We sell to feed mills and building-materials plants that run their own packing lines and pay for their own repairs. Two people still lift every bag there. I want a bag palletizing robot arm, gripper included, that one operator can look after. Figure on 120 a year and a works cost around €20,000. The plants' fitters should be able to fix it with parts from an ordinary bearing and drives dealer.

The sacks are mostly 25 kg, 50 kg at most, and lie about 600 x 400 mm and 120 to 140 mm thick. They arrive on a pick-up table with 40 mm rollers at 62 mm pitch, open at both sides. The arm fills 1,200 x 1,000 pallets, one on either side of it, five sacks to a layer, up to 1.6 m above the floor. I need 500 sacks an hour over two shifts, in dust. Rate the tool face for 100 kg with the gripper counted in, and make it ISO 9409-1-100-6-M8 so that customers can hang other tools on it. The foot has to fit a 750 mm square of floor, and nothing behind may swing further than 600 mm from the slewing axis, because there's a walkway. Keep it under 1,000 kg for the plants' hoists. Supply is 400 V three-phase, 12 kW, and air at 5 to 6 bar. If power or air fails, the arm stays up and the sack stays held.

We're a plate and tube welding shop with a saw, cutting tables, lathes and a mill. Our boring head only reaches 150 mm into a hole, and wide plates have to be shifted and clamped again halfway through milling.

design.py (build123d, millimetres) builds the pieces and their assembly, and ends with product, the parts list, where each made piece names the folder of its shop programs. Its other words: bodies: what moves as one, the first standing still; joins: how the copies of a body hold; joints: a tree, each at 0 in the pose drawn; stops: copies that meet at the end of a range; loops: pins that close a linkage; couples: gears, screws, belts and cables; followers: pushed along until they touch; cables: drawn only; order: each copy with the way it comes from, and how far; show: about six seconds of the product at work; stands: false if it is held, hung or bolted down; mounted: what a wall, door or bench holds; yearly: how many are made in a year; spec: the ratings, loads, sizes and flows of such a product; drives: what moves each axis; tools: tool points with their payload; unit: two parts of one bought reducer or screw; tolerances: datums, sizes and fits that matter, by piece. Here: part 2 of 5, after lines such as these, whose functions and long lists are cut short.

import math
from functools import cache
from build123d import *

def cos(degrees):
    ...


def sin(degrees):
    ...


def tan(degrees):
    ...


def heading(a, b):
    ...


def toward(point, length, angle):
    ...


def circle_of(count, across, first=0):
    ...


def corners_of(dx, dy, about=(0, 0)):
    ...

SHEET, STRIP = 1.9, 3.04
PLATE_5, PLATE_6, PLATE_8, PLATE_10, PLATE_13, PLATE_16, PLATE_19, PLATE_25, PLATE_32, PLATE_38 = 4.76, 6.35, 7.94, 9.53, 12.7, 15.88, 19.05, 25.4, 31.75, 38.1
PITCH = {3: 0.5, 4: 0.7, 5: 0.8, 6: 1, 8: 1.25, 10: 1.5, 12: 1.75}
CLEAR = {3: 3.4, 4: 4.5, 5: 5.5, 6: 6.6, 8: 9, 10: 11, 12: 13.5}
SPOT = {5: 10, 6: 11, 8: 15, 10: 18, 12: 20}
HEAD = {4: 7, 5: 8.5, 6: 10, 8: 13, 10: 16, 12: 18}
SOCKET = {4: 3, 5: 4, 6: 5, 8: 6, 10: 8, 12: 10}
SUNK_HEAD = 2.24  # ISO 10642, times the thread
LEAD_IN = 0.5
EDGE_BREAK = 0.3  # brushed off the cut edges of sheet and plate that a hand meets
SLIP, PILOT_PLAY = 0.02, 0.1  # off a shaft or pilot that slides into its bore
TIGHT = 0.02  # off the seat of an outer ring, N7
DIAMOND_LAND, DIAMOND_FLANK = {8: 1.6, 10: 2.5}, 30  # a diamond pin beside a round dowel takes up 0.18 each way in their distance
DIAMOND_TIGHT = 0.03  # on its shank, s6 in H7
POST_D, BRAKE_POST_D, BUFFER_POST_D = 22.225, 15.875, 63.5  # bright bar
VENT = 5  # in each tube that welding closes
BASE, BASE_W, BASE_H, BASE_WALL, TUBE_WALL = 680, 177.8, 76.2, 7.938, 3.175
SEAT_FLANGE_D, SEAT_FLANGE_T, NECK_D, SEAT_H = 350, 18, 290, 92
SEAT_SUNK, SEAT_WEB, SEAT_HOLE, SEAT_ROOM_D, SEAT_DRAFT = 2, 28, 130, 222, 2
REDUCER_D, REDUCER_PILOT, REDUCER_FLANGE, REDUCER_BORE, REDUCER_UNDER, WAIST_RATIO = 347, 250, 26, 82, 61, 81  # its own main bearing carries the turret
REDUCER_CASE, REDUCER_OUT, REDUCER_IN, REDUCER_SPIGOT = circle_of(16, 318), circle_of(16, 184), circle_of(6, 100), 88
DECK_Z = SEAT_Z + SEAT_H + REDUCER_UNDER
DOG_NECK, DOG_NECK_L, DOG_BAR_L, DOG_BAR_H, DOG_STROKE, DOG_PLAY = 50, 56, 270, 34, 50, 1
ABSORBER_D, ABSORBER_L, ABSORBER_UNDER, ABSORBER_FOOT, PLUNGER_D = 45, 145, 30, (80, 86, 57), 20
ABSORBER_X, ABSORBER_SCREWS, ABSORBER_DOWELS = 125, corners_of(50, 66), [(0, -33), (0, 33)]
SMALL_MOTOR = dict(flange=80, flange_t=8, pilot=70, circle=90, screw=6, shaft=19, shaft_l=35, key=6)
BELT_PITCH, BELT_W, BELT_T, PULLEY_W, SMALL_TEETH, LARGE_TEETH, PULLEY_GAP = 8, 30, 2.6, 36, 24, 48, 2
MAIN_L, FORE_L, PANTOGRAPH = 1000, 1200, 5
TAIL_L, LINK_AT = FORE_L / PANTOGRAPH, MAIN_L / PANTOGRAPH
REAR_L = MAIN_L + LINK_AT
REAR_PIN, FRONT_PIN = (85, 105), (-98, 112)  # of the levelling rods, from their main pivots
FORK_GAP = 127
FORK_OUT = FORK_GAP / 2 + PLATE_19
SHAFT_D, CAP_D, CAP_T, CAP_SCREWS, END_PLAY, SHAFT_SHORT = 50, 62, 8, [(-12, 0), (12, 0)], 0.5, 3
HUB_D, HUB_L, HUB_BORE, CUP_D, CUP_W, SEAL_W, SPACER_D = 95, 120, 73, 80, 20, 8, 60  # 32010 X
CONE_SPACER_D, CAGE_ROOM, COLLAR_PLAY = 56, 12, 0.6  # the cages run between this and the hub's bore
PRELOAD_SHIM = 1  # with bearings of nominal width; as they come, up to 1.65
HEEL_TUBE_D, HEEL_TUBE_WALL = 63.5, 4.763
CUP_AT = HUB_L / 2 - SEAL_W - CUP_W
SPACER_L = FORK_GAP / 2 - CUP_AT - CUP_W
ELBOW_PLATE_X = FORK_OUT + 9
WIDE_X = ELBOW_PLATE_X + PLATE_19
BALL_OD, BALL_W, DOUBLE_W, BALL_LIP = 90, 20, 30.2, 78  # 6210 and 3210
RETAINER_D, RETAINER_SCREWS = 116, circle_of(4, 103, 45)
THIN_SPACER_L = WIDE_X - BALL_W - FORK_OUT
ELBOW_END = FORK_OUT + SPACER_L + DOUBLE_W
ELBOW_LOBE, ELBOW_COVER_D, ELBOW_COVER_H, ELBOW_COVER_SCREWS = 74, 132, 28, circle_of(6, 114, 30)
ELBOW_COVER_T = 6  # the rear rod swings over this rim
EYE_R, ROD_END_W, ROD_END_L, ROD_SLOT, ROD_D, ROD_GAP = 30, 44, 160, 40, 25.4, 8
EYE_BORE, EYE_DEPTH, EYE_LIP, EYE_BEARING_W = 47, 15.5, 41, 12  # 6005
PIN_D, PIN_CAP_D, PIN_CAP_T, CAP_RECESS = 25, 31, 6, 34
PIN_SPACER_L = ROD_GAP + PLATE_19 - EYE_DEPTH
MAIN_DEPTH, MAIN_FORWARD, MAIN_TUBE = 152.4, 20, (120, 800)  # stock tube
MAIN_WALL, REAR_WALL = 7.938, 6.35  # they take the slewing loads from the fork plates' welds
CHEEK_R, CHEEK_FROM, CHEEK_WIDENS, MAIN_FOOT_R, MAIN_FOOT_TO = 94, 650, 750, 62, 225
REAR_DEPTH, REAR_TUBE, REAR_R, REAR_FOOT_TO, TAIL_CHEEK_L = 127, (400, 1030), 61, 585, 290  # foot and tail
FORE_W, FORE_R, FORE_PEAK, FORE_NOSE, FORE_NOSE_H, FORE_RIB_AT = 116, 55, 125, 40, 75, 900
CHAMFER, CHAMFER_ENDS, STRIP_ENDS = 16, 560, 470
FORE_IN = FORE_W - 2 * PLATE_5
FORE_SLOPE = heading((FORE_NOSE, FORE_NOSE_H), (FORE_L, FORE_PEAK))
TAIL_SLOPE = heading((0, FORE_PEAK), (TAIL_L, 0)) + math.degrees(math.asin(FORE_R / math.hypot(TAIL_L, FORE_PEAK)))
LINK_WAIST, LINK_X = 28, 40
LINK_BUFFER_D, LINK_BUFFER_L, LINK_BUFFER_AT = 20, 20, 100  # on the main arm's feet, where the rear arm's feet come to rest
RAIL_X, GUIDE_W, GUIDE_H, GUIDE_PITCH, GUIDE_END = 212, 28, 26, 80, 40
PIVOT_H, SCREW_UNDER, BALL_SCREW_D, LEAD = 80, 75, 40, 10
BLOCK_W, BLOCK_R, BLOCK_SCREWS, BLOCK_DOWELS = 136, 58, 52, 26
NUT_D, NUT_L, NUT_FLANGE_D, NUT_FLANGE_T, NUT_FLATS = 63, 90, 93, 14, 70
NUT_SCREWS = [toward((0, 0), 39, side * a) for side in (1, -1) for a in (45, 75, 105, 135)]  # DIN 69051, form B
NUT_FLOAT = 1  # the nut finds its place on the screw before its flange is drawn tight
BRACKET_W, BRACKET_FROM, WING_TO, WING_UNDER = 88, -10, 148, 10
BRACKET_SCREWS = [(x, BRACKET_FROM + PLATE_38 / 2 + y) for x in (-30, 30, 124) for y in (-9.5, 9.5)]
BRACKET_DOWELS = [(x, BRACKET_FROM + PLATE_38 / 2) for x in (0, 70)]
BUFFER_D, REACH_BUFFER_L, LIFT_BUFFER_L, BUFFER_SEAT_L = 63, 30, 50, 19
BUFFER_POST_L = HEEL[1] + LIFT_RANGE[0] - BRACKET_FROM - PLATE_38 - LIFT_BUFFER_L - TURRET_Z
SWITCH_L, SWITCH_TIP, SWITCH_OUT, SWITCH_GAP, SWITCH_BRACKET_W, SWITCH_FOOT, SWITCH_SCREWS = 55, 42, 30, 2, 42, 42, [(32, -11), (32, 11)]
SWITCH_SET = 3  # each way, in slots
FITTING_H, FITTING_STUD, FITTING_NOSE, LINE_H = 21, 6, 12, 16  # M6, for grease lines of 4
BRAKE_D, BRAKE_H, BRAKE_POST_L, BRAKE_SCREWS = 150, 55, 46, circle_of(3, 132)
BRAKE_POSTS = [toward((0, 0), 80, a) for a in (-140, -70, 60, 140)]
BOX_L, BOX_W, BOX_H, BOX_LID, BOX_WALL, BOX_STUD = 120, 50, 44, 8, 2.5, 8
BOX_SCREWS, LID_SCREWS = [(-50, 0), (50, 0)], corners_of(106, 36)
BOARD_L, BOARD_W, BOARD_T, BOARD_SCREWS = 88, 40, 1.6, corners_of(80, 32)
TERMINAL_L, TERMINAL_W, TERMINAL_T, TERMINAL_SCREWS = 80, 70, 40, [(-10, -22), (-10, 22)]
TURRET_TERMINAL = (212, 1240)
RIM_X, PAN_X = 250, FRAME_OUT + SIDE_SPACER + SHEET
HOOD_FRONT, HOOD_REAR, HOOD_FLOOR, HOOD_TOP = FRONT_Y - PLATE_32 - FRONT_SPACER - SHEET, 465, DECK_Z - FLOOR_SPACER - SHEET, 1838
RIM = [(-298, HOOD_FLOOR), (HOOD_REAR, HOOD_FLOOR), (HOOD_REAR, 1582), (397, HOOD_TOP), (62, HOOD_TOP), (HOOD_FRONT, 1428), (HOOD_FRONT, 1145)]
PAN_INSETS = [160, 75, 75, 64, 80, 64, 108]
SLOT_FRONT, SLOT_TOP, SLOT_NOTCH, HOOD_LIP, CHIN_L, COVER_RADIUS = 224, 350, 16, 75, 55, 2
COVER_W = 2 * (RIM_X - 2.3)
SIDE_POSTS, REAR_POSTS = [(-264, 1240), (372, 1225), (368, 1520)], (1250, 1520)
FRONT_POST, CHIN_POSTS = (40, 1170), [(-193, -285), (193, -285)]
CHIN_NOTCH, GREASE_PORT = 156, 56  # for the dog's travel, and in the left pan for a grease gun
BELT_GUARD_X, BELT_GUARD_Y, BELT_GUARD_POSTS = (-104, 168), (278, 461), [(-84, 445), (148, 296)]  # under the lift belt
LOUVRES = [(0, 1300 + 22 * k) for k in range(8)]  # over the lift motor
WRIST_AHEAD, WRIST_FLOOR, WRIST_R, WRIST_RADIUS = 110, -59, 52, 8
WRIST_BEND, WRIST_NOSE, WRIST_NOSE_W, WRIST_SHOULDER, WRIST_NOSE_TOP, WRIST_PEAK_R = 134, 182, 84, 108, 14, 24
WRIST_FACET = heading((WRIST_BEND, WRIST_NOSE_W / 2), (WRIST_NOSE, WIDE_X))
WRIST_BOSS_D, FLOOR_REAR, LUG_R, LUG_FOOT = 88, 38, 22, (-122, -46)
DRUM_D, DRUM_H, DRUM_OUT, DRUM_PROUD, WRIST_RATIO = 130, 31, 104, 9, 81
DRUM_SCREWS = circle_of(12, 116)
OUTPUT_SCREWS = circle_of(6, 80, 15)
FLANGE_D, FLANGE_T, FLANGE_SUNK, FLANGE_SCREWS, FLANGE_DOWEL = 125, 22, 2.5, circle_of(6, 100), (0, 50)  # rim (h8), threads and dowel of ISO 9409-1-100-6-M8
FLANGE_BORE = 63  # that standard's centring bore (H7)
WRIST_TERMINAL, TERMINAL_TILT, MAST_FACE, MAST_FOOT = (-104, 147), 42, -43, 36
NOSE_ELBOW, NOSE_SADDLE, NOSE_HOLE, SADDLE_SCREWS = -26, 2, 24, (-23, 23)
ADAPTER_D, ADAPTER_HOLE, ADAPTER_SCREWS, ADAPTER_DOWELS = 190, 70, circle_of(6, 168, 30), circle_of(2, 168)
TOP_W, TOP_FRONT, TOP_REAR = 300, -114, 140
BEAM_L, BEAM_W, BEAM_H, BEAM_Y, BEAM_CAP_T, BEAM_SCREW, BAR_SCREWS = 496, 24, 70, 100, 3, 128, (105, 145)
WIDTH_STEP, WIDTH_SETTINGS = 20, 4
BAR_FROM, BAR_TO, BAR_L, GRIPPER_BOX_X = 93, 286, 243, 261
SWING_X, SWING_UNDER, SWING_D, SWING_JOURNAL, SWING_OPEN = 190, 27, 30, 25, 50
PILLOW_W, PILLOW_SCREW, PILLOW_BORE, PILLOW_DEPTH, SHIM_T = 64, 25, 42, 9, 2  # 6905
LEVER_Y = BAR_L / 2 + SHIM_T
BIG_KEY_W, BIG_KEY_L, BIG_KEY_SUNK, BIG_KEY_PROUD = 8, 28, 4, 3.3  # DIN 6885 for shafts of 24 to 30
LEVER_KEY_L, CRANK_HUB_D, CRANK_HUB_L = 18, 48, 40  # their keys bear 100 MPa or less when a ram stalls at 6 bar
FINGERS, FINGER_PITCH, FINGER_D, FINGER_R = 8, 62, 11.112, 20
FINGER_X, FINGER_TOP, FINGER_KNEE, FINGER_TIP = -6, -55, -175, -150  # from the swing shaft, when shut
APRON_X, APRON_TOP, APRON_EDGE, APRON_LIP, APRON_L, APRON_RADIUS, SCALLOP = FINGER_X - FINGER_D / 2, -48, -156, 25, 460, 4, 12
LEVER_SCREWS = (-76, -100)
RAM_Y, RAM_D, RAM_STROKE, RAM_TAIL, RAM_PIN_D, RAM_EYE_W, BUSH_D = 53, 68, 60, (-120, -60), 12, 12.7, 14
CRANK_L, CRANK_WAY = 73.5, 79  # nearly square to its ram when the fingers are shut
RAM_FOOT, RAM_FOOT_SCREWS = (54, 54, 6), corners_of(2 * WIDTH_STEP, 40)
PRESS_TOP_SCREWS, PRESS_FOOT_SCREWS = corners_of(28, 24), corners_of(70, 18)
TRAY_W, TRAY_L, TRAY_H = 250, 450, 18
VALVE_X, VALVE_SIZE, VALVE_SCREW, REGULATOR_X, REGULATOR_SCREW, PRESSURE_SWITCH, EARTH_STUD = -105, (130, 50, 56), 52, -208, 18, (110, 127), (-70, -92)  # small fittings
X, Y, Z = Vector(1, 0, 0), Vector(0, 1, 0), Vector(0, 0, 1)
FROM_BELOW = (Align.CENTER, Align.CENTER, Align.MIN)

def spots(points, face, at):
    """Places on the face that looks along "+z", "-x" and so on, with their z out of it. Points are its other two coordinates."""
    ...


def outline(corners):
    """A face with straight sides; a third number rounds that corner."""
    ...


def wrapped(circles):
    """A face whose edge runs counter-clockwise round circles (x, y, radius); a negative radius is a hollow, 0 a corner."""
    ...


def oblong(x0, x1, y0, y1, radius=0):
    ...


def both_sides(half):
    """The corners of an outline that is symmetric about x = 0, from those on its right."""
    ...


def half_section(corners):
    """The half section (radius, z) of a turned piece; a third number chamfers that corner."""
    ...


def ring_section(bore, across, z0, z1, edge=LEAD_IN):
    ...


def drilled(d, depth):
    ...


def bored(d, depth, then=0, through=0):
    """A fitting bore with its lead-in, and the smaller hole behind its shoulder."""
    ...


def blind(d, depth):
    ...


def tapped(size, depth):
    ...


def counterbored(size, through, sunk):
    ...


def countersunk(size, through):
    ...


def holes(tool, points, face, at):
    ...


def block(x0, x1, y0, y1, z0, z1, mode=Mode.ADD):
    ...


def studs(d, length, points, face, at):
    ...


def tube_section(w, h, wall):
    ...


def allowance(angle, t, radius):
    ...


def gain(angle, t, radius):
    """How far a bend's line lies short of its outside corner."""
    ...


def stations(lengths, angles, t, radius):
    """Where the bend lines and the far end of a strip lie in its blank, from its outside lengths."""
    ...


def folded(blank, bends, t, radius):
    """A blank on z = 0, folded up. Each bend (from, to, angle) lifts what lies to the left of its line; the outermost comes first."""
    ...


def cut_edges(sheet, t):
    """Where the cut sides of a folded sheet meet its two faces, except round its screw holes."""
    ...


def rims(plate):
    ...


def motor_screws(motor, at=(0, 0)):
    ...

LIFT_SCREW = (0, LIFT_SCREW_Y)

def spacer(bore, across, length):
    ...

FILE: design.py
def make_nut_bracket():
    """Its wing meets the buffers, on the side away from the waist motor or the lift motor."""
    t, half = PLATE_38, BRACKET_W / 2
    with BuildPart() as bracket:
        extrude(outline([(-half, -49, 30), (half, -49, 30), (half, -WING_UNDER, 4), (WING_TO, -WING_UNDER, 20), (WING_TO, SCREW_UNDER, 2), (-half, SCREW_UNDER, 2)]), t)
        holes(bored(NUT_D + NUT_FLOAT, t), [(0, 0)], "+z", t)
        holes(tapped(8, 19), NUT_SCREWS, "+z", t)
        holes(tapped(10, 18), [(x, y - BRACKET_FROM) for x, y in BRACKET_SCREWS], "+y", SCREW_UNDER)
        holes(blind(10, 17), [(x, y - BRACKET_FROM) for x, y in BRACKET_DOWELS], "+y", SCREW_UNDER)
    return bracket.part


def shaft_block(crown, bore):
    t = PLATE_25
    with BuildPart() as body:
        extrude(wrapped([(-BLOCK_W / 2, -PIVOT_H, 0), (BLOCK_W / 2, -PIVOT_H, 0), *crown, (0, 0, BLOCK_R), (-BLOCK_W / 2, 15 - PIVOT_H, 0)]), t)
        holes(bore, [(0, 0)], "+z", t)
        holes(tapped(12, 25), [(s * BLOCK_SCREWS, t / 2) for s in (-1, 1)], "-y", -PIVOT_H)
        holes(blind(10, 17), [(s * BLOCK_DOWELS, t / 2) for s in (-1, 1)], "-y", -PIVOT_H)
    return body.part


def make_shaft_block():
    """Holds its bearing both ways, between a lip and the retainer."""
    with BuildPart() as body:
        add(shaft_block([(BLOCK_W / 2, 15 - PIVOT_H, 0)], bored(BALL_OD - TIGHT, BALL_W, BALL_LIP, PLATE_25)))
        holes(tapped(5, 10), RETAINER_SCREWS, "+z", PLATE_25)
    return body.part


def make_bearing_retainer():
    with BuildPart() as ring:
        Cylinder(RETAINER_D / 2, PLATE_5, align=FROM_BELOW)
        holes(drilled(BALL_LIP, PLATE_5), [(0, 0)], "+z", PLATE_5)
        holes(drilled(CLEAR[5], PLATE_5), RETAINER_SCREWS, "+z", PLATE_5)
    return ring.part


def make_floating_block():
    """Its bearing slides in a plain bore to suit the width of the welded fork."""
    return shaft_block([(BLOCK_W / 2, 15 - PIVOT_H, 0)], bored(BALL_OD, PLATE_25))


def make_ear_block():
    """The floating block that also anchors the rear levelling rod."""
    with BuildPart() as body:
        add(shaft_block([(BLOCK_W / 2, 0, 0), (*REAR_PIN, 26)], bored(BALL_OD, PLATE_25)))
        holes(bored(PIN_D, PLATE_25), [REAR_PIN], "+z", PLATE_25)
        holes(bored(CAP_RECESS, PLATE_25 - PLATE_19), [REAR_PIN], "-z", 0)
    return body.part


def make_buffer_post():
    with BuildPart() as post:
        revolve(ring_section(0, BUFFER_POST_D, 0, BUFFER_POST_L, 1), Axis.Z)
        holes(tapped(10, 20), [(0, 0)], "+z", BUFFER_POST_L)
        holes(tapped(10, 20), [(0, 0)], "-z", 0)
    return post.part


def make_buffer_seat():
    return spacer(CLEAR[10], BUFFER_POST_D, BUFFER_SEAT_L)


def make_brake_plate():
    t = PLATE_10
    with BuildPart() as plate:
        extrude(wrapped([(*BRAKE_POSTS[0], 14), (*BRAKE_POSTS[1], 14), (0, 0, 78), (*BRAKE_POSTS[2], 14), (*BRAKE_POSTS[3], 14), (-2, 0, 78)]), t)
        holes(drilled(50, t), [(0, 0)], "+z", t)
        holes(countersunk(8, t), BRAKE_POSTS, "-z", 0)
        holes(drilled(6, t), BRAKE_SCREWS, "+z", t)
    return plate.part


def make_brake_post():
    return spacer(CLEAR[8], BRAKE_POST_D, BRAKE_POST_L)


def switch_bracket_blank():
    """The foot lies along +x from the leg, which rises at x = 0."""
    t, half, short = STRIP, SWITCH_BRACKET_W / 2, gain(90, STRIP, STRIP)
    blank = oblong(2 * short - SWITCH_OUT - 14, SWITCH_FOOT, -half, half, 4)
    blank -= [Pos(*p) * SlotOverall(CLEAR[5] + 2 * SWITCH_SET, CLEAR[5], rotation=90) for p in SWITCH_SCREWS] + [Pos(2 * short - SWITCH_OUT, 0) * Circle(6.25)]
    return blank, [((short, -half), (short, half), 90)], t, STRIP


def make_switch_bracket():
    sheet = folded(*switch_bracket_blank())
    with BuildPart() as bracket:
        add(sheet)
    return bracket.part


# ---- Housing: each blank has its outer face on z = 0

def rim_length(k):
    return math.dist(RIM[k], RIM[(k + 1) % len(RIM)])


def rim_way(k):
    return heading(RIM[k], RIM[(k + 1) % len(RIM)])


def rim_turn(k):
    return (rim_way(k) - rim_way(k - 1)) % 360


def pan_blank(ports=()):
    """The left pan, in (y, z) of the robot: a flat with seven flanges, whose seams are welded and ground."""
    t, count, depth, relief = SHEET, len(RIM), PAN_X - RIM_X, 4
    angles = [heading((0, 0), (inset, depth)) for inset in PAN_INSETS]
    normals = [Vector(*toward((0, 0), sin(angles[k]), rim_way(k) - 90), cos(angles[k])) for k in range(count)]
    seams = [t * tan(normals[k].get_angle(normals[k - 1]) / 2) + 0.15 for k in range(count)]
    insets = [(PAN_INSETS[k - 1] - PAN_INSETS[k] * cos(rim_turn(k))) / sin(rim_turn(k)) for k in range(count)]
    flat = [toward(toward(RIM[k], insets[k], rim_way(k)), PAN_INSETS[k], rim_way(k) + 90) for k in range(count)]
    corners, bends = [], []
    for k, angle in enumerate(angles):
        n, short, half = (k + 1) % count, gain(angle, t, COVER_RADIUS), allowance(angle, t, COVER_RADIUS) / 2
        length, slant = math.dist(flat[k], flat[n]), math.hypot(PAN_INSETS[k], depth)
        before, after = insets[k], rim_length(k) - insets[k] - length

        def at(along, out):
            return toward(toward(flat[k], along, rim_way(k)), out - short, rim_way(k) - 90)

        start = [(seams[k] * math.hypot(slant, before) - before * s) / slant for s in (relief + 2, slant)]
        end = [length - (seams[n] * math.hypot(slant, after) - after * s) / slant for s in (relief + 2, slant)]
        corners += [at(relief, -half - 1), at(relief, half + 1), at(start[0], relief + 2 - short), at(start[1], slant - short),
                    at(end[1], slant - short), at(end[0], relief + 2 - short), at(length - relief, half + 1), at(length - relief, -half - 1)]
        bends.append((at(length - relief, 0), at(relief, 0), angle))
    openings = [Pos(*p) * Circle(CLEAR[6] / 2) for p in SIDE_POSTS] + [Pos(*p) * Circle(GREASE_PORT / 2) for p in ports]
    return outline(corners) - openings, bends, t, COVER_RADIUS


NIPPLES_AT = (TURRET_TERMINAL[0] + 10, TURRET_TERMINAL[1])


def make_left_pan():
    sheet = folded(*pan_blank([NIPPLES_AT]))
    with BuildPart() as pan:
        add(sheet)
        chamfer(cut_edges(pan, SHEET), EDGE_BREAK)
    return pan.part


def make_right_pan():
    left = folded(*pan_blank())
    with BuildPart() as pan:
        add(left)
        chamfer(cut_edges(pan, SHEET), EDGE_BREAK)
        mirror(about=Plane.YZ, mode=Mode.REPLACE)
    return pan.part


def cheek_blank():
    """The right strip beside the slot: x as on the robot, y from the rear of the top down to the foot of the slope."""
    t, angle = SHEET, rim_turn(4)
    bend, end = stations([rim_length(3) - 2.6, rim_length(4) - 2.6], [angle], t, COVER_RADIUS)
    edge = RIM_X - t * cos(heading((0, 0), (PAN_INSETS[4], PAN_X - RIM_X)))
    blank = outline([(SLOT_TOP / 2, 0), (edge, 0), (edge, end), (SLOT_FRONT / 2, end), (SLOT_TOP / 2, bend + 4)])
    return blank, [((SLOT_TOP / 2, bend), (edge, bend), angle)], t, COVER_RADIUS


def make_right_cheek():
    sheet = folded(*cheek_blank())
    with BuildPart() as cheek:
        add(sheet)
        chamfer(cut_edges(cheek, SHEET), EDGE_BREAK)
    return cheek.part


def make_left_cheek():
    right = make_right_cheek()
    with BuildPart() as cheek:
        add(right)
        mirror(about=Plane.YZ, mode=Mode.REPLACE)
    return cheek.part


def front_cover_blank():
    """x as on the robot, y down from the top edge."""
    t, half, angles = SHEET, COVER_W / 2, [rim_turn(6), rim_turn(0)]
    first, second, end = stations([rim_length(5), rim_length(6), CHIN_L], angles, t, COVER_RADIUS)
    blank = outline(both_sides([(SLOT_FRONT / 2, SLOT_NOTCH, 2), (SLOT_FRONT / 2, 0, 2), (half, 0), (half, end, 5), (CHIN_NOTCH / 2 + 10, end, 5), (CHIN_NOTCH / 2, second + 20, 5)]))
    fixings = [(FRONT_POST[0], RIM[5][1] - FRONT_POST[1]), *((x, end - (RIM[0][0] + CHIN_L - y)) for x, y in CHIN_POSTS)]
    blank -= [Pos(*p) * Circle(CLEAR[6] / 2) for p in fixings]
    return blank, [((-half, second), (half, second), angles[1]), ((-half, first), (half, first), angles[0])], t, COVER_RADIUS


def make_front_cover():
    sheet = folded(*front_cover_blank())
    with BuildPart() as cover:
        add(sheet)
        chamfer(cut_edges(cover, SHEET), EDGE_BREAK)
    return cover.part


def rear_cover_blank():
    """x as on the robot, y up from the lower edge; a lip closes the slot's rear end"""
    t, half, lip, angles = SHEET, COVER_W / 2, SLOT_TOP / 2 - 1, [rim_turn(2), rim_turn(3)]
    first, second, end = stations([rim_length(1), rim_length(2), HOOD_LIP], angles, t, COVER_RADIUS)
    blank = outline(both_sides([(half, 0, 3), (half, second - 4, 3), (lip, second - 4), (lip, end, 5)]))
    blank -= [Pos(side * RAIL_X, z - HOOD_FLOOR) * Circle(CLEAR[6] / 2) for side in (1, -1) for z in REAR_POSTS]
    blank -= [Pos(x, z - HOOD_FLOOR) * SlotOverall(300, 7) for x, z in LOUVRES]
    return blank, [((-lip, second), (lip, second), angles[1]), ((-half, first), (half, first), angles[0])], t, COVER_RADIUS


def make_rear_cover():
    sheet = folded(*rear_cover_blank())
    with BuildPart() as cover:
        add(sheet)
        chamfer(cut_edges(cover, SHEET), EDGE_BREAK)
    return cover.part


def belt_guard_blank():
    """In (x, y) of the robot: a floor with three walls, which the rear cover closes; the brake hangs through it"""
    t, short = SHEET, gain(90, SHEET, COVER_RADIUS)
    left, right, front, rear, wall = BELT_GUARD_X[0] + short, BELT_GUARD_X[1] - short, BELT_GUARD_Y[0] + short, BELT_GUARD_Y[1], DECK_Z - HOOD_FLOOR - 1 - short
    a, b, c = left + 4, right - 4, front + 4
    blank = outline([(a, front - wall, 2), (b, front - wall, 2), (b, c), (right + wall, c, 2), (right + wall, rear, 2), (left - wall, rear, 2), (left - wall, c, 2), (a, c)])
    blank -= [Pos(*p) * Circle(CLEAR[6] / 2) for p in BELT_GUARD_POSTS] + [Pos(*LIFT_SCREW) * Circle(BRAKE_D / 2 + 2)]
    return blank, [((b, front), (a, front), 90), ((right, rear), (right, c), 90), ((left, c), (left, rear), 90)], t, COVER_RADIUS


def make_belt_guard():
    sheet = folded(*belt_guard_blank())
    with BuildPart() as guard:
        add(sheet)
    return guard.part


# ---- Arms: x runs along each from its first pivot, z along the pivots

def arm_tube(depth, wall, ends):
    with BuildPart() as tube:
        extrude(tube_section(depth, FORK_GAP, wall), ends[1] - ends[0])
    return tube.part


def make_main_tube():
    return arm_tube(MAIN_DEPTH, MAIN_WALL, MAIN_TUBE)


def make_rear_tube():
    return arm_tube(REAR_DEPTH, REAR_WALL, REAR_TUBE)


def tube_end(depth, wall):
    with BuildPart() as end:
        extrude(oblong(2 - depth / 2, depth / 2 - 2, 2 - FORK_GAP / 2, FORK_GAP / 2 - 2, 2 * wall - 2), PLATE_5)
        holes(drilled(VENT + 2, PLATE_5), [(0, 0)], "+z", PLATE_5)
    return end.part


def make_main_tube_end():
    return tube_end(MAIN_DEPTH, MAIN_WALL)


def make_rear_tube_end():
    return tube_end(REAR_DEPTH, REAR_WALL)


def fork_plate(shape, pivots):
    with BuildPart() as plate:
        extrude(shape, PLATE_19)
        chamfer(rims(plate), EDGE_BREAK)
        holes(bored(SHAFT_D, PLATE_19), [(x, 0) for x in pivots], "+z", PLATE_19)
    return plate.part


MAIN_BACK = MAIN_FORWARD - MAIN_DEPTH / 2 + 2


def make_main_foot():
    with BuildPart() as foot:
        add(fork_plate(wrapped([(0, 0, MAIN_FOOT_R), (LINK_BUFFER_AT + 20, 40 - MAIN_FOOT_R, 40), (MAIN_FOOT_TO - 6, MAIN_BACK + 6, 6), (MAIN_FOOT_TO - 6, CHEEK_R - 6, 6),
                                (MAIN_TUBE[0], CHEEK_R - 40, 40)]), [0]))
        holes(tapped(6, 13), [(LINK_BUFFER_AT, PLATE_19 / 2)], "-y", -MAIN_FOOT_R)
    return foot.part


def make_elbow_cheek():
    return fork_plate(wrapped([(CHEEK_FROM + 6, MAIN_BACK + 6, 6), (CHEEK_WIDENS, MAIN_BACK - 100, -100), (MAIN_L, 0, CHEEK_R), (CHEEK_FROM + 6, CHEEK_R - 6, 6)]), [MAIN_L])


def make_rear_foot():
    return fork_plate(wrapped([(0, 0, REAR_R), (REAR_FOOT_TO - 20, 20 - REAR_R, 20), (REAR_FOOT_TO - 20, REAR_R - 20, 20)]), [0, LINK_AT])


def make_tail_cheek():
    start = REAR_L - TAIL_CHEEK_L + 20
    return fork_plate(wrapped([(start, REAR_R - 20, 20), (start, 20 - REAR_R, 20), (REAR_L, 0, REAR_R)]), [REAR_L])


def make_hub():
    """Takes two 32010 X cups, packed with grease, and two 60 x 80 x 8 seals."""
    end, seat = HUB_L / 2, (CUP_D - TIGHT) / 2
    with BuildPart() as hub:
        revolve(half_section([(HUB_D / 2, -end, 1), (HUB_D / 2, end, 1), (seat, end, 1), (seat, CUP_AT), (HUB_BORE / 2, CUP_AT), (HUB_BORE / 2, -CUP_AT),
                              (seat, -CUP_AT), (seat, -end, 1)]), Axis.Z)
    return hub.part


def make_link_plate():
    with BuildPart() as plate:
        extrude(wrapped([(0, 0, FORE_R), (TAIL_L / 2, -LINK_WAIST - 90, -90), (TAIL_L, 0, FORE_R), (TAIL_L / 2, LINK_WAIST + 90, -90)]), PLATE_13)
        holes(drilled(HUB_D + 0.1, PLATE_13), [(0, 0), (TAIL_L, 0)], "+z", PLATE_13)
    return plate.part


FORE_HUBS = (0, FORE_L, FORE_L + TAIL_L)
FORE_TOP = Pos(FORE_NOSE, FORE_NOSE_H) * Rot(0, 0, FORE_SLOPE)  # x along the forearm's top face, y out of it
FORE_BEND_RADIUS = 6


def make_forearm_side():
    run = CHAMFER_ENDS - FORE_NOSE
    low, high = (FORE_TOP * Pos(0, -PLATE_5 - CHAMFER)).position, (FORE_TOP * Pos(run * (1 + PLATE_5 / CHAMFER), 0)).position
    with BuildPart() as side:
        extrude(wrapped([(0, 0, FORE_R), (FORE_HUBS[2], 0, FORE_R), (FORE_L, FORE_PEAK, 0), (high.X, high.Y, 0), (low.X, low.Y, 0)]), PLATE_5)
        chamfer(rims(side), EDGE_BREAK)
        holes(drilled(HUB_D + 0.1, PLATE_5), [(x, 0) for x in FORE_HUBS], "+z", PLATE_5)
    return side.part


def forearm_top_blank():
    """y runs from the wrist end over the peak to the tail."""
    half, angle = FORE_IN / 2, FORE_SLOPE - TAIL_SLOPE
    lengths = [math.dist((FORE_NOSE, FORE_NOSE_H), (FORE_L, FORE_PEAK)), math.sqrt(TAIL_L ** 2 + FORE_PEAK ** 2 - FORE_R ** 2)]
    bend, end = stations(lengths, [angle], PLATE_5, FORE_BEND_RADIUS)
    blank = outline(both_sides([(half - CHAMFER, 0), (half, CHAMFER_ENDS - FORE_NOSE), (half, end)]))
    return blank, [((-half, bend), (half, bend), angle)], PLATE_5, FORE_BEND_RADIUS

def make_forearm_top():
    sheet = folded(*forearm_top_blank())
    with BuildPart() as top:
        add(sheet)
        chamfer(cut_edges(top, PLATE_5), EDGE_BREAK)
    return top.part


def make_forearm_bottom():
    with BuildPart() as bottom:
        extrude(oblong(0, FORE_HUBS[2], -FORE_IN / 2, FORE_IN / 2), PLATE_5)
    return bottom.part


STRIP_RUN = math.hypot(CHAMFER_ENDS - FORE_NOSE, CHAMFER / math.sqrt(2))


def make_forearm_strip():
    """Closes the chamfer between the forearm's top and side."""
    wide, length = CHAMFER / math.sqrt(2), STRIP_ENDS - FORE_NOSE
    with BuildPart() as strip:
        extrude(outline(both_sides([(wide, 0), (wide * (1 - length / STRIP_RUN), length)])), PLATE_5)
        chamfer(rims(strip), EDGE_BREAK)
    return strip.part


def make_forearm_rib():
    top = FORE_NOSE_H + (FORE_RIB_AT - FORE_NOSE) * tan(FORE_SLOPE) - PLATE_5 - 0.4
    with BuildPart() as rib:
        extrude(oblong(-FORE_IN / 2, FORE_IN / 2, PLATE_5 - FORE_R, top, 8), PLATE_5)
        holes(drilled(60, PLATE_5), [(0, (top - FORE_R) / 2)], "+z", PLATE_5)
    return rib.part


def pivot_shaft(stack):
    """Shorter than the stack that its caps clamp, even with the narrowest fork."""
    length = stack - SHAFT_SHORT
    with BuildPart() as shaft:
        revolve(ring_section(0, SHAFT_D - SLIP, 0, length, 1), Axis.Z)
        holes(tapped(8, 20), CAP_SCREWS, "+z", length)
        holes(tapped(8, 20), CAP_SCREWS, "-z", 0)
    return shaft.part


def make_short_shaft():
    return pivot_shaft(2 * FORK_OUT)


def make_long_shaft():
    return pivot_shaft(2 * WIDE_X)


def make_elbow_shaft():
    return pivot_shaft(FORK_OUT + ELBOW_END)


def make_shaft_cap():
    with BuildPart() as cap:
        revolve(half_section([(0, 0), (CAP_D / 2, 0, LEAD_IN), (CAP_D / 2, CAP_T, 1.5), (0, CAP_T)]), Axis.Z)
        holes(countersunk(8, CAP_T), CAP_SCREWS, "+z", CAP_T)
    return cap.part


def make_seal_spacer():
    """Faced at assembly to suit its fork as welded."""
    return spacer(SHAFT_D + 0.1, SPACER_D, SPACER_L)


def make_hub_spacer():
    """With its shim it stands between the two cones and takes the caps' clamp. Its collar keeps it in line until the shaft is in."""
    bore, neck, collar, length = (SHAFT_D + 0.1) / 2, CONE_SPACER_D / 2, (HUB_BORE - COLLAR_PLAY) / 2, 2 * CUP_AT - PRELOAD_SHIM
    with BuildPart() as ring:
        revolve(half_section([(bore, 0, LEAD_IN), (neck, 0, 0.3), (neck, CAGE_ROOM), (collar, CAGE_ROOM, 1), (collar, length - CAGE_ROOM, 1), (neck, length - CAGE_ROOM),
                              (neck, length, 0.3), (bore, length, LEAD_IN)]), Axis.Z)
    return ring.part


def make_block_spacer():
    return spacer(SHAFT_D + 0.1, SPACER_D, THIN_SPACER_L)


def make_heel_spacer():
    """Welded between the rear arm's feet before they are bored."""
    with BuildPart() as tube:
        revolve(ring_section(HEEL_TUBE_D - 2 * HEEL_TUBE_WALL, HEEL_TUBE_D, 0, FORK_GAP, 0), Axis.Z)
    return tube.part


ELBOW_LIP = FORK_OUT + SPACER_L - ELBOW_PLATE_X


def make_elbow_plate():
    """The triangle between the two levelling rods."""
    t = PLATE_19
    with BuildPart() as plate:
        extrude(wrapped([(0, 0, ELBOW_LOBE), (*REAR_PIN, 26), (*FRONT_PIN, 26)]), t)
        holes(bored(BALL_OD - TIGHT, t - ELBOW_LIP, BALL_LIP, t), [(0, 0)], "+z", t)
        holes(bored(PIN_D, t), [REAR_PIN, FRONT_PIN], "+z", t)
        holes(drilled(6, t), ELBOW_COVER_SCREWS, "+z", t)
    return plate.part


def make_elbow_cover():
    h, shoulder = ELBOW_COVER_H, ELBOW_END - WIDE_X
    with BuildPart() as cover:
        revolve(half_section([(0, h - 4), (BALL_LIP / 2, h - 4), (BALL_LIP / 2, shoulder), (BALL_OD / 2, shoulder), (BALL_OD / 2, 0, 1), (ELBOW_COVER_D / 2, 0, LEAD_IN),
                              (ELBOW_COVER_D / 2, ELBOW_COVER_T, 1), (49, ELBOW_COVER_T), (49, h, 4), (0, h)]), Axis.Z)
        holes(countersunk(6, ELBOW_COVER_T), ELBOW_COVER_SCREWS, "+z", ELBOW_COVER_T)
    return cover.part


def make_rod_end():
    t, side, slot = PLATE_19, ROD_END_W / 2, ROD_D / 2
    with BuildPart() as end:
        extrude(wrapped([(0, 0, EYE_R), (55, -side - 60, -60), (ROD_END_L - 3, 3 - side, 3), (ROD_END_L - 3, side - 3, 3), (55, side + 60, -60)]), t)
        block(ROD_END_L - ROD_SLOT, ROD_END_L, -slot, slot, 0, t, Mode.SUBTRACT)
        holes(bored(EYE_BORE - TIGHT, EYE_DEPTH, EYE_LIP, t), [(0, 0)], "+z", t)
    return end.part


def rod(centres):
    with BuildPart() as tube:
        revolve(ring_section(ROD_D - 2 * TUBE_WALL, ROD_D, 0, centres - 2 * (ROD_END_L - ROD_SLOT), 0), Axis.Z)
    return tube.part


def make_rear_rod():
    return rod(MAIN_L)


def make_front_rod():
    return rod(FORE_L)


def make_rod_pin():
    length = PLATE_19 + PIN_SPACER_L + EYE_BEARING_W - END_PLAY
    with BuildPart() as pin:
        revolve(ring_section(0, PIN_D - SLIP / 2, 0, length, 1), Axis.Z)
        holes(drilled(8, length), [(0, 0)], "+z", length)
    return pin.part


def make_pin_spacer():
    return spacer(PIN_D + 0.1, PIN_CAP_D, PIN_SPACER_L)


def make_pin_cap():
    with BuildPart() as cap:
        revolve(half_section([(0, 0), (PIN_CAP_D / 2, 0, LEAD_IN), (PIN_CAP_D / 2, PIN_CAP_T, 1), (0, PIN_CAP_T)]), Axis.Z)
        holes(countersunk(8, PIN_CAP_T), [(0, 0)], "+z", PIN_CAP_T)
    return cap.part


# ---- Wrist

def wrist_shell_blank():
    """x runs round the shell from the middle of its nose, toward the robot's -x; y is the height over the pivot."""
    t, angles = PLATE_6, [90 - WRIST_FACET, WRIST_FACET]
    facet = math.dist((WRIST_BEND, WIDE_X), (WRIST_NOSE, WRIST_NOSE_W / 2))
    first, second, pivot = stations([WRIST_NOSE_W / 2, facet, WRIST_BEND], angles, t, WRIST_RADIUS)
    a, b = (allowance(angle, t, WRIST_RADIUS) / 2 + 1 for angle in angles)
    pin = (pivot + FRONT_PIN[0], FRONT_PIN[1])
    half = [(pivot - 25, WRIST_FLOOR, 0), (pivot, 0, WRIST_R), (*pin, WRIST_PEAK_R), (second + b, WRIST_SHOULDER, 0), (second - b, WRIST_SHOULDER, 0), (first + a, WRIST_NOSE_TOP, 0)]
    blank = wrapped(both_sides(half)) - [Pos(side * pivot, 0) * Circle(SHAFT_D / 2 + 0.5) for side in (1, -1)]
    blank -= [Pos(-pin[0], pin[1]) * Circle(PIN_D / 2 + 0.5), Pos(0, NOSE_ELBOW) * Circle(NOSE_HOLE / 2)]
    lines = [((second, WRIST_SHOULDER), (second, WRIST_FLOOR), angles[1]), ((first, WRIST_NOSE_TOP), (first, WRIST_FLOOR), angles[0])]
    return blank, lines + [((-q[0], q[1]), (-p[0], p[1]), angle) for p, q, angle in lines], t, WRIST_RADIUS


SADDLE_HOLES = [(x, z) for z in (NOSE_ELBOW, NOSE_SADDLE) for x in SADDLE_SCREWS]


def make_wrist_shell():
    sheet = folded(*wrist_shell_blank())
    with BuildPart() as shell:
        add(sheet)
        holes(drilled(5, PLATE_6), SADDLE_HOLES, "-z", 0)
    return shell.part


def make_wrist_floor():
    """Drawn about the wrist's upright axis. Its underside lies open after welding, and is the side it is bored and tapped from."""
    t, wall = PLATE_16, PLATE_6
    inside = [(WRIST_NOSE_W / 2 - wall * tan((90 - WRIST_FACET) / 2), WRIST_AHEAD - WRIST_NOSE + wall, WRIST_RADIUS + 2),
              (WIDE_X - wall, WRIST_AHEAD - WRIST_BEND + wall * tan(WRIST_FACET / 2), WRIST_RADIUS + 2), (WIDE_X - wall, WRIST_AHEAD - FLOOR_REAR, 2)]
    with BuildPart() as floor:
        extrude(outline(both_sides(inside)), t)
        holes(bored(SMALL_MOTOR["pilot"], t), [(0, 0)], "+z", t)
        holes(bored(SMALL_MOTOR["pilot"], t), [(0, 0)], "-z", 0)
        holes(drilled(6, t), motor_screws(SMALL_MOTOR) + DRUM_SCREWS, "-z", 0)
    return floor.part


def make_wrist_boss():
    return spacer(SHAFT_D, WRIST_BOSS_D, WIDE_X - PLATE_6 - FORK_GAP / 2)


def make_pin_lug():
    """Takes the front rod's pull down to the floor; welded all round to the inside of the shell. Drawn in (y, z) from the wrist's pivot."""
    t, foot = PLATE_19 - PLATE_6, WRIST_FLOOR + PLATE_16
    with BuildPart() as lug:
        extrude(wrapped([(LUG_FOOT[0], foot, 0), (LUG_FOOT[1], foot, 0), (*FRONT_PIN, LUG_R)]), t)
        holes(bored(PIN_D, t), [FRONT_PIN], "+z", t)
    return lug.part


MAST_SCREWS = [toward(toward(WRIST_TERMINAL, z, TERMINAL_TILT), y, TERMINAL_TILT - 90) for y, z in TERMINAL_SCREWS]


def make_wrist_mast():
    """Carries the terminal housing; drawn in (y, z) from the wrist's pivot."""
    foot = WRIST_FLOOR + PLATE_16
    with BuildPart() as mast:
        extrude(wrapped([(-WRIST_AHEAD - MAST_FOOT / 2, foot, 0), (MAST_FOOT / 2 - WRIST_AHEAD, foot, 0), (*MAST_SCREWS[1], 12), (*MAST_SCREWS[0], 12)]), PLATE_8)
        holes(drilled(5, PLATE_8), MAST_SCREWS, "+z", PLATE_8)
    return mast.part


def make_tool_flange():
    top, edge, bore = FLANGE_T + 2, FLANGE_D / 2, FLANGE_BORE / 2
    with BuildPart() as flange:
        revolve(half_section([(bore, 0, LEAD_IN), (edge, 0, 1), (edge, top, 1), (DRUM_OUT / 2, top, LEAD_IN), (DRUM_OUT / 2, FLANGE_T), (bore, FLANGE_T, LEAD_IN)]), Axis.Z)
        holes(counterbored(6, FLANGE_T, 7), OUTPUT_SCREWS, "-z", 0)
        holes(tapped(8, 15), FLANGE_SCREWS, "-z", 0)
        holes(blind(8, 15), [FLANGE_DOWEL], "-z", 0)
    return flange.part


def make_tool_adapter():
    """Stays on the flange. The gripper hangs from its rim by screws from above, and comes off whole."""
    t = PLATE_10
    with BuildPart() as adapter:
        Cylinder(ADAPTER_D / 2, t, align=FROM_BELOW)
        holes(bored(FLANGE_D + PILOT_PLAY, FLANGE_SUNK, ADAPTER_HOLE, t), [(0, 0)], "+z", t)
        holes(drilled(CLEAR[8], t), FLANGE_SCREWS + ADAPTER_SCREWS, "+z", t)
        holes(drilled(8, t), [FLANGE_DOWEL, *ADAPTER_DOWELS], "+z", t)
    return adapter.part


# ---- Gripper

TOP_BEAM_SCREWS = corners_of(2 * BEAM_SCREW, 2 * BEAM_Y)
RAM_FOOT_FIXINGS = [(s * (RAM_TAIL[0] + x + WIDTH_STEP * k), s * (y - RAM_Y)) for s in (-1, 1) for x, y in RAM_FOOT_SCREWS[:2] for k in range(WIDTH_SETTINGS + 2)]
SWITCH_FIXINGS = [(PRESSURE_SWITCH[0] + x, PRESSURE_SWITCH[1]) for x in (-26, 26)]


def make_gripper_plate():
    t = PLATE_16
    with BuildPart() as plate:
        extrude(oblong(-TOP_W / 2, TOP_W / 2, TOP_FRONT, TOP_REAR, 12), -t)
        holes(drilled(SPOT[8], t), FLANGE_SCREWS, "+z", 0)  # room for the adapter's screw heads
        holes(drilled(CLEAR[8], t), TOP_BEAM_SCREWS, "+z", 0)
        holes(drilled(8, t), ADAPTER_SCREWS + ADAPTER_DOWELS, "+z", 0)
        holes(drilled(6, t), RAM_FOOT_FIXINGS, "+z", 0)
        holes(countersunk(5, t), PRESS_TOP_SCREWS, "+z", 0)
        holes(tapped(5, 11), [EARTH_STUD], "+z", 0)
        holes(tapped(4, 9), SWITCH_FIXINGS, "-z", -t)
    return plate.part


def beam_section():
    """x is outward and y up; two grooves run along the outer face."""
    w, h = BEAM_W / 2, BEAM_H / 2
    grooves = [p for y in (-19, 19) for p in ((w, y - 3), (w - 4, y - 3), (w - 4, y + 3), (w, y + 3))]
    return [(-w + 1, -h), (w - 1, -h), (w, 1 - h), *grooves, (w, h - 1), (w - 1, h), (1 - w, h), (-w, h - 1), (-w, 1 - h)]


BEAM_FITTINGS = [(0, -x - s * half) for x, half in ((VALVE_X, VALVE_SCREW), (REGULATOR_X, REGULATOR_SCREW)) for s in (-1, 1)]


def make_gripper_beam():
    with BuildPart() as beam:
        extrude(outline(beam_section()), BEAM_L / 2, both=True)
        holes(tapped(8, 17), [(0, s * BEAM_SCREW) for s in (-1, 1)], "+y", BEAM_H / 2)
        holes(tapped(8, 19), [(0, s * z) for s in (-1, 1) for z in range(BAR_SCREWS[0], BAR_SCREWS[1] + WIDTH_SETTINGS * WIDTH_STEP, WIDTH_STEP)], "-y", -BEAM_H / 2)
        holes(tapped(5, 12), BEAM_FITTINGS, "+x", BEAM_W / 2)
        holes(tapped(5, 12), [(0, 0)], "+z", BEAM_L / 2)
        holes(tapped(5, 12), [(0, 0)], "-z", -BEAM_L / 2)
    return beam.part


def make_beam_cap():
    with BuildPart() as cap:
        extrude(oblong(-BEAM_W / 2, BEAM_W / 2, -BEAM_H / 2, BEAM_H / 2, 2), BEAM_CAP_T)
        holes(drilled(CLEAR[5], BEAM_CAP_T), [(0, 0)], "+z", BEAM_CAP_T)
    return cap.part


BAR_BEAM_SCREWS = [(x, s * BEAM_Y) for x in BAR_SCREWS for s in (-1, 1)]
PILLOW_SCREWS = corners_of(2 * PILLOW_SCREW, BAR_L - PLATE_19, (SWING_X, 0))


def make_side_bar():
    t, end, beams = PLATE_13, BAR_L / 2, BEAM_L / 2
    with BuildPart() as bar:
        extrude(outline([(BAR_FROM, -end, 4), (beams, -end, 10), (beams, -BOX_L / 2 - 6, 4), (BAR_TO, -BOX_L / 2, 6), (BAR_TO, BOX_L / 2, 6), (beams, BOX_L / 2 + 6, 4),
                         (beams, end, 10), (BAR_FROM, end, 4), (BAR_FROM, 11 - RAM_Y, 4), (SWING_X + 38, 11 - RAM_Y, 6), (SWING_X + 38, -11 - RAM_Y, 6), (BAR_FROM, -11 - RAM_Y, 4)]), t)
        holes(drilled(CLEAR[8], t), BAR_BEAM_SCREWS, "+z", t)
        holes(countersunk(6, t), PILLOW_SCREWS, "+z", t)
        holes(drilled(4, t), [(GRIPPER_BOX_X, x) for x, y in BOX_SCREWS], "+z", t)
    return bar.part


def make_pillow_block():
    t = PLATE_19
    with BuildPart() as pillow:
        extrude(outline(both_sides([(PILLOW_W / 2, -29, 24), (PILLOW_W / 2, SWING_UNDER, 1)])), t)
        holes(bored(PILLOW_BORE - TIGHT, PILLOW_DEPTH, PILLOW_BORE - 6, t), [(0, 0)], "+z", t)
        holes(tapped(6, 14), [(s * PILLOW_SCREW, t / 2) for s in (-1, 1)], "+y", SWING_UNDER)
    return pillow.part


LEVER_KEYS = [Vector(SWING_JOURNAL / 2, 0, s * (LEVER_Y + LEVER_KEY_L / 2)) for s in (-1, 1)]
CRANK_KEY = Vector(SWING_D / 2, 0, RAM_Y)


def key_seat(at, width, length, depth):
    with BuildSketch(Plane.YZ.offset(at.X)) as seat:
        with Locations((0, at.Z)):
            SlotOverall(length, width, rotation=90)
    extrude(seat.sketch, -depth, mode=Mode.SUBTRACT)


def make_swing_shaft():
    """Its key seats look along +x; those of the levers run out at its ends."""
    end, shoulder, body, journal = LEVER_Y + PLATE_19 - END_PLAY, BAR_L / 2 - PILLOW_DEPTH, (SWING_D - SLIP) / 2, (SWING_JOURNAL - SLIP / 2) / 2
    with BuildPart() as shaft:
        revolve(half_section([(0, -end), (journal, -end, LEAD_IN), (journal, -shoulder), (body, -shoulder, LEAD_IN), (body, shoulder, LEAD_IN), (journal, shoulder),
                              (journal, end, LEAD_IN), (0, end)]), Axis.Z)
        holes(tapped(8, 17), [(0, 0)], "+z", end)
        holes(tapped(8, 17), [(0, 0)], "-z", -end)
        for at in LEVER_KEYS:
            key_seat(at, BIG_KEY_W, LEVER_KEY_L + BIG_KEY_W, BIG_KEY_SUNK)
        key_seat(CRANK_KEY, BIG_KEY_W, CRANK_HUB_L, BIG_KEY_SUNK)
    return shaft.part


def keyed_bore(d, t, width, proud):
    holes(bored(d, t), [(0, 0)], "+z", t)
    block(0, d / 2 + proud, -width / 2, width / 2, 0, t, Mode.SUBTRACT)


def make_finger_lever():
    """Drawn with the fingers shut: x outward, y up."""
    t, top, toe = PLATE_19, LEVER_SCREWS[0] + 12, LEVER_SCREWS[1] - 12
    with BuildPart() as lever:
        extrude(wrapped([(0, 0, 26), (2, -44, -10), (APRON_X, top, 0), (APRON_X, toe, 0), (10, toe + 6, 6), (32, -10, 12)]), t)
        keyed_bore(SWING_JOURNAL, t, BIG_KEY_W, BIG_KEY_PROUD)
        holes(tapped(6, 15), [(y, t / 2) for y in LEVER_SCREWS], "-x", APRON_X)
    return lever.part


def make_crank():
    t, pin = PLATE_13, toward((0, 0), CRANK_L, CRANK_WAY)
    with BuildPart() as crank:
        extrude(wrapped([(0, 0, CRANK_HUB_D / 2 + 10), (*pin, 13)]), t)
        holes(drilled(CRANK_HUB_D + 0.1, t), [(0, 0)], "+z", t)
        holes(bored(BUSH_D, t), [pin], "+z", t)
    return crank.part


CRANK_SET_SCREW = (0, 6)


def make_crank_hub():
    """Welded into the crank, then bored and broached."""
    with BuildPart() as hub:
        revolve(ring_section(SWING_D, CRANK_HUB_D, 0, CRANK_HUB_L), Axis.Z)
        block(0, SWING_D / 2 + BIG_KEY_PROUD, -BIG_KEY_W / 2, BIG_KEY_W / 2, 0, CRANK_HUB_L, Mode.SUBTRACT)
        holes(drilled(6, CRANK_HUB_D / 2), [CRANK_SET_SCREW], "-x", -CRANK_HUB_D / 2)
    return hub.part


FINGER_PLACES = [FINGER_PITCH * (k - (FINGERS - 1) / 2) for k in range(FINGERS)]
APRON_SCREWS = [(s * (LEVER_Y + PLATE_19 / 2), y) for s in (-1, 1) for y in LEVER_SCREWS]


def finger_plate_blank():
    """x along the row, y up from the swing shaft when shut; the lower edge is scalloped between the fingers."""
    t, half = STRIP, APRON_L / 2
    bend, end = (APRON_EDGE + s for s in stations([APRON_TOP - APRON_EDGE, APRON_LIP], [90], t, APRON_RADIUS))
    radius = ((FINGER_PITCH / 2 - 7) ** 2 + SCALLOP ** 2) / (2 * SCALLOP)
    blank = oblong(-half, half, APRON_EDGE, end, 4) - [Pos(x + FINGER_PITCH / 2, APRON_EDGE + SCALLOP - radius) * Circle(radius) for x in FINGER_PLACES[:-1]]
    return blank - [Pos(*p) * Circle(CLEAR[6] / 2) for p in APRON_SCREWS], [((-half, bend), (half, bend), 90)], t, APRON_RADIUS


def make_finger_plate():
    sheet = folded(*finger_plate_blank())
    with BuildPart() as plate:
        add(sheet)
        chamfer(cut_edges(plate, STRIP), EDGE_BREAK)
    return plate.part


def make_finger():
    with BuildPart() as finger:
        with BuildLine() as path:
            FilletPolyline((FINGER_X, FINGER_TOP), (FINGER_X, FINGER_KNEE), (FINGER_TIP, FINGER_KNEE), radius=FINGER_R)
        with BuildSketch(Plane(origin=(FINGER_X, FINGER_TOP, 0), z_dir=-Y)):
            Circle(FINGER_D / 2)
        sweep(path=path.line)
        chamfer([face.edge() for face in finger.faces().filter_by(GeomType.PLANE)], 2)
    return finger.part


def press_plate_blank():
    t, short = SHEET, gain(90, SHEET, COVER_RADIUS)
    x, y, rim = TRAY_W / 2 - short, TRAY_L / 2 - short, TRAY_H - short
    a, b = x - 4, y - 4
    quarter = [(a, -y - rim, 2), (a, -b), (x + rim, -b, 2)]
    blank = outline(both_sides(quarter + [(p[0], -p[1], *p[2:]) for p in quarter[::-1]])) - [Pos(*p) * Circle(CLEAR[5] / 2) for p in PRESS_FOOT_SCREWS]
    return blank, [((-a, y), (a, y), 90), ((a, -y), (-a, -y), 90), ((x, b), (x, -b), 90), ((-x, -b), (-x, b), 90)], t, COVER_RADIUS


def make_press_plate():
    sheet = folded(*press_plate_blank())
    with BuildPart() as plate:
        add(sheet)
        chamfer(cut_edges(plate, SHEET), EDGE_BREAK)
    return plate.part


def make_signal_board():
    """Fuses 24 V and fans it out to six switches or valve coils, each with a lamp and a clamp diode"""
    with BuildPart() as board:
        extrude(oblong(-BOARD_L / 2, BOARD_L / 2, -BOARD_W / 2, BOARD_W / 2, 2), BOARD_T)
        holes(drilled(3.2, BOARD_T), BOARD_SCREWS, "+z", BOARD_T)
    return board.part


# ---- Bought parts, to their catalogue sizes

RUNNING = 0.05


def hexagon(across_flats):
    return outline(circle_of(6, across_flats / cos(30)))


def threads(size, points, face, at, depth, pitch=None, male=False):
    return [{"male": male, "d": size, "pitch": pitch or PITCH[size], "from": p.position, "to": (p * Pos(0, 0, -depth)).position} for p in spots(points, face, at)]


def turned(*corners):
    with BuildPart() as part:
        revolve(half_section(list(corners)), Axis.Z)
    return part.part


def plain_ring(bore, across, z0, z1):
    return turned((bore / 2, z0), (across / 2, z0), (across / 2, z1), (bore / 2, z1))


def make_screw(standard, size, length):
    r, tip = size / 2, [(0, -length), (size / 2, -length, size / 13)]
    if standard == "ISO4762":
        head, top, socket = [(r, 0), (HEAD[size] / 2, 0), (HEAD[size] / 2, size, size / 11)], size, SOCKET[size]
    elif standard == "ISO10642":
        head, top, socket = [(r, (1 - SUNK_HEAD) * r), (SUNK_HEAD * r, 0)], 0, 0.63 * size
    elif standard == "ISO4026":
        head, top, socket = [(r, 0)], 0, r
    elif standard == "ISO7045":
        head, top, socket = [(r, 0), (1.87 * r, 0), (1.87 * r, 0.72 * r), (1.55 * r, 1.3 * r), (1.05 * r, 1.6 * r)], 1.6 * r, 0.5 * size
    else:
        head, top, socket = [(r, 0), (1.75 * r, 0), (1.75 * r, 0.2 * r), (1.4 * r, 0.7 * r), (0.85 * r, 1.1 * r)], 1.1 * r, 0.62 * size
    with BuildPart() as screw:
        revolve(half_section([*tip, *head, (0, top)]), Axis.Z)
        extrude(Pos(0, 0, top) * hexagon(socket), -0.4 * size, mode=Mode.SUBTRACT)
    return screw.part


def make_nut(size, across_flats, height):
    with BuildPart() as nut:
        extrude(hexagon(across_flats), height)
        Hole(size / 2)
    return nut.part


def make_dowel(d, length):
    return turned((0, 0), (d / 2, 0, d / 10), (d / 2, length, d / 10), (0, length))


def make_diamond_pin(d, length):
    """Its round shank is pressed in with the head's two lands, which look along x, square to the line from its round dowel."""
    shank, seat, r, land = length / 2 - 1, (d + DIAMOND_TIGHT) / 2, (d - PILOT_PLAY) / 2, DIAMOND_LAND[d] / 2
    edge = math.sqrt(r ** 2 - land ** 2)
    relief = outline([(0, land + edge * tan(DIAMOND_FLANK)), *both_sides([(edge, land), (d, land), (d, d)])])
    with BuildPart() as pin:
        revolve(half_section([(0, 0), (seat, 0, d / 10), (seat, shank), (r, shank), (r, length, d / 10), (0, length)]), Axis.Z)
        for turn in (0, 180):
            extrude(Pos(0, 0, shank) * Rot(0, 0, turn) * relief, length - shank, mode=Mode.SUBTRACT)
    return pin.part


def make_key(w, h, length):
    with BuildPart() as key:
        with BuildSketch(Plane.YZ):
            SlotOverall(length, w, rotation=90)
        extrude(amount=h)
    return key.part


def make_lever_key():
    with BuildPart() as key:
        Box(7, BIG_KEY_W, LEVER_KEY_L, align=(Align.MIN, Align.CENTER, Align.CENTER))
    return key.part


def make_hex_spacer(length):
    with BuildPart() as post:
        extrude(hexagon(10), length)
        studs(6, 8, [(0, 0)], "-z", 0)
        holes(drilled(6, 12), [(0, 0)], "+z", length)
    return post.part


def make_inner_ring(bore, across, width):
    return plain_ring(bore, bore + 0.3 * (across - bore), 0, width)


def make_grooved_inner(bore, across, width):
    """A ball bearing's raceway, whose balls keep the outer ring in its place along the axis."""
    r = (bore + 0.3 * (across - bore)) / 2
    return turned((bore / 2, 0), (r, 0), (r, 0.3 * width), (r - 2, 0.3 * width), (r - 2, 0.7 * width), (r, 0.7 * width), (r, width), (bore / 2, width))


def make_grooved_outer(bore, across, width):
    r = (bore + 0.3 * (across - bore)) / 2 + RUNNING
    with BuildPart() as ring:
        add(make_outer_ring(bore, across, width))
        revolve(ring_section(2 * r - 4, 2 * r + 2, 0.3 * width + 0.3, 0.7 * width - 0.3, 0), Axis.Z)
    return ring.part


def make_outer_ring(bore, across, width):
    """With its rolling elements and seals, which stand back from the faces."""
    r, lip = (bore + 0.3 * (across - bore)) / 2 + RUNNING, (across - 0.3 * (across - bore)) / 2
    return turned((r, 0.3), (lip, 0.3), (lip, 0), (across / 2, 0), (across / 2, width), (lip, width), (lip, width - 0.3), (r, width - 0.3))


def make_seal():
    r, out = SPACER_D / 2, CUP_D / 2
    return turned((out, 0), (out, SEAL_W), (r + 1, SEAL_W), (r - 0.3, 3), (r + 1, 1.5), (r + 3, 2), (r + 3, SEAL_W - 2), (out - 2, SEAL_W - 2), (out - 2, 0))


def make_buffer(d, length, size, stud):
    return turned((0, -stud), (size / 2, -stud), (size / 2, 0), (d / 2, 0), (d / 2, length, 2), (0, length))


def make_reach_buffer():
    return turned((0, 13), (5, 13), (5, 0), (BUFFER_D / 2, 0), (BUFFER_D / 2, REACH_BUFFER_L, 2), (0, REACH_BUFFER_L))


def make_pull_dowel():
    """ISO 8735, m6; its thread looks along +z."""
    r = 5.006
    return turned((0, 0), (r, 0, 1), (r, 50, LEAD_IN), (3, 50), (3, 40), (2.5, 40), (2.5, 34), (0, 34))


def make_o_ring():
    with BuildPart() as ring:
        Torus(4.25, 0.75)
    return ring.part


def make_grease_fitting(elbow):
    """An elbow's line leaves along x."""
    with BuildPart() as fitting:
        extrude(hexagon(9), FITTING_H)
        studs(6, FITTING_STUD, [(0, 0)], "-z", 0)
        holes(drilled(3, FITTING_STUD + (LINE_H if elbow else FITTING_H)), [(0, 0)], "-z", -FITTING_STUD)
        if elbow:
            studs(7, FITTING_NOSE, [(0, LINE_H)], "+x", 0)
            holes(drilled(4, FITTING_NOSE), [(0, LINE_H)], "+x", FITTING_NOSE)
    return fitting.part


def make_bush():
    return plain_ring(RAM_PIN_D + 0.02, BUSH_D + 0.04, 0, 12)


REDUCER_TOP, REDUCER_RACE, REDUCER_HUB = PLATE_25 + PULLEY_GAP, 124, 56


def make_reducer_case():
    """Its flange lies under the turret plate, on z = 0."""
    low, race, hub, top, pilot = 4 - REDUCER_UNDER, REDUCER_RACE, REDUCER_HUB, PLATE_25 - 3, (REDUCER_PILOT - PILOT_PLAY) / 2
    with BuildPart() as case:
        revolve(half_section([(race, low), (NECK_D / 2, low, 1), (NECK_D / 2, -REDUCER_FLANGE), (REDUCER_D / 2, -REDUCER_FLANGE, 1), (REDUCER_D / 2, 0), (pilot, 0),
                              (pilot, top, 1), (hub, top), (hub, 0), (hub + 4, 0), (hub + 4, -4), (race, -4), (race, -30), (race + 4, -30), (race + 4, -42), (race, -42)]), Axis.Z)
        holes(drilled(CLEAR[12], REDUCER_FLANGE), REDUCER_CASE, "+z", 0)
    return case.part


def make_reducer_output():
    low, r, top = -REDUCER_UNDER, REDUCER_RACE - RUNNING, -4 - RUNNING
    with BuildPart() as output:
        revolve(half_section([(REDUCER_BORE / 2, low - 8), (SEAT_HOLE / 2, low - 8, 1), (SEAT_HOLE / 2, low), (r, low), (r, RUNNING - 42), (r + 4, RUNNING - 42), (r + 4, -30 - RUNNING),
                              (r, -30 - RUNNING), (r, top), (REDUCER_BORE / 2, top)]), Axis.Z)
        holes(drilled(12, 26), REDUCER_OUT, "-z", low)
    return output.part


def make_reducer_input():
    r = REDUCER_HUB - RUNNING
    with BuildPart() as hub:
        revolve(half_section([(REDUCER_BORE / 2, RUNNING - 4), (r + 4, RUNNING - 4), (r + 4, -RUNNING), (r, -RUNNING), (r, REDUCER_TOP), (REDUCER_SPIGOT / 2, REDUCER_TOP),
                              (REDUCER_SPIGOT / 2, REDUCER_TOP + 4), (REDUCER_BORE / 2, REDUCER_TOP + 4)]), Axis.Z)
        holes(drilled(6, 15), REDUCER_IN, "+z", REDUCER_TOP)
    return hub.part


ABSORBER_NOSE = DOG_NECK / 2 + DOG_STROKE - ABSORBER_X


def make_absorber():
    """The middle of its foot lies on z = 0, under the turret plate; its plunger looks along -x."""
    w, d, h = ABSORBER_FOOT
    with BuildPart() as body:
        block(-w / 2, w / 2, -d / 2, d / 2, -h, 0)
        studs(ABSORBER_D, ABSORBER_L, [(0, -ABSORBER_UNDER)], "+x", ABSORBER_NOSE)
        holes(drilled(PLUNGER_D + 2 * RUNNING, 2 * DOG_STROKE), [(0, -ABSORBER_UNDER)], "-x", ABSORBER_NOSE)
        holes(drilled(12, 28), ABSORBER_SCREWS, "+z", 0)
        holes(drilled(10, 17), ABSORBER_DOWELS, "+z", 0)
    return body.part
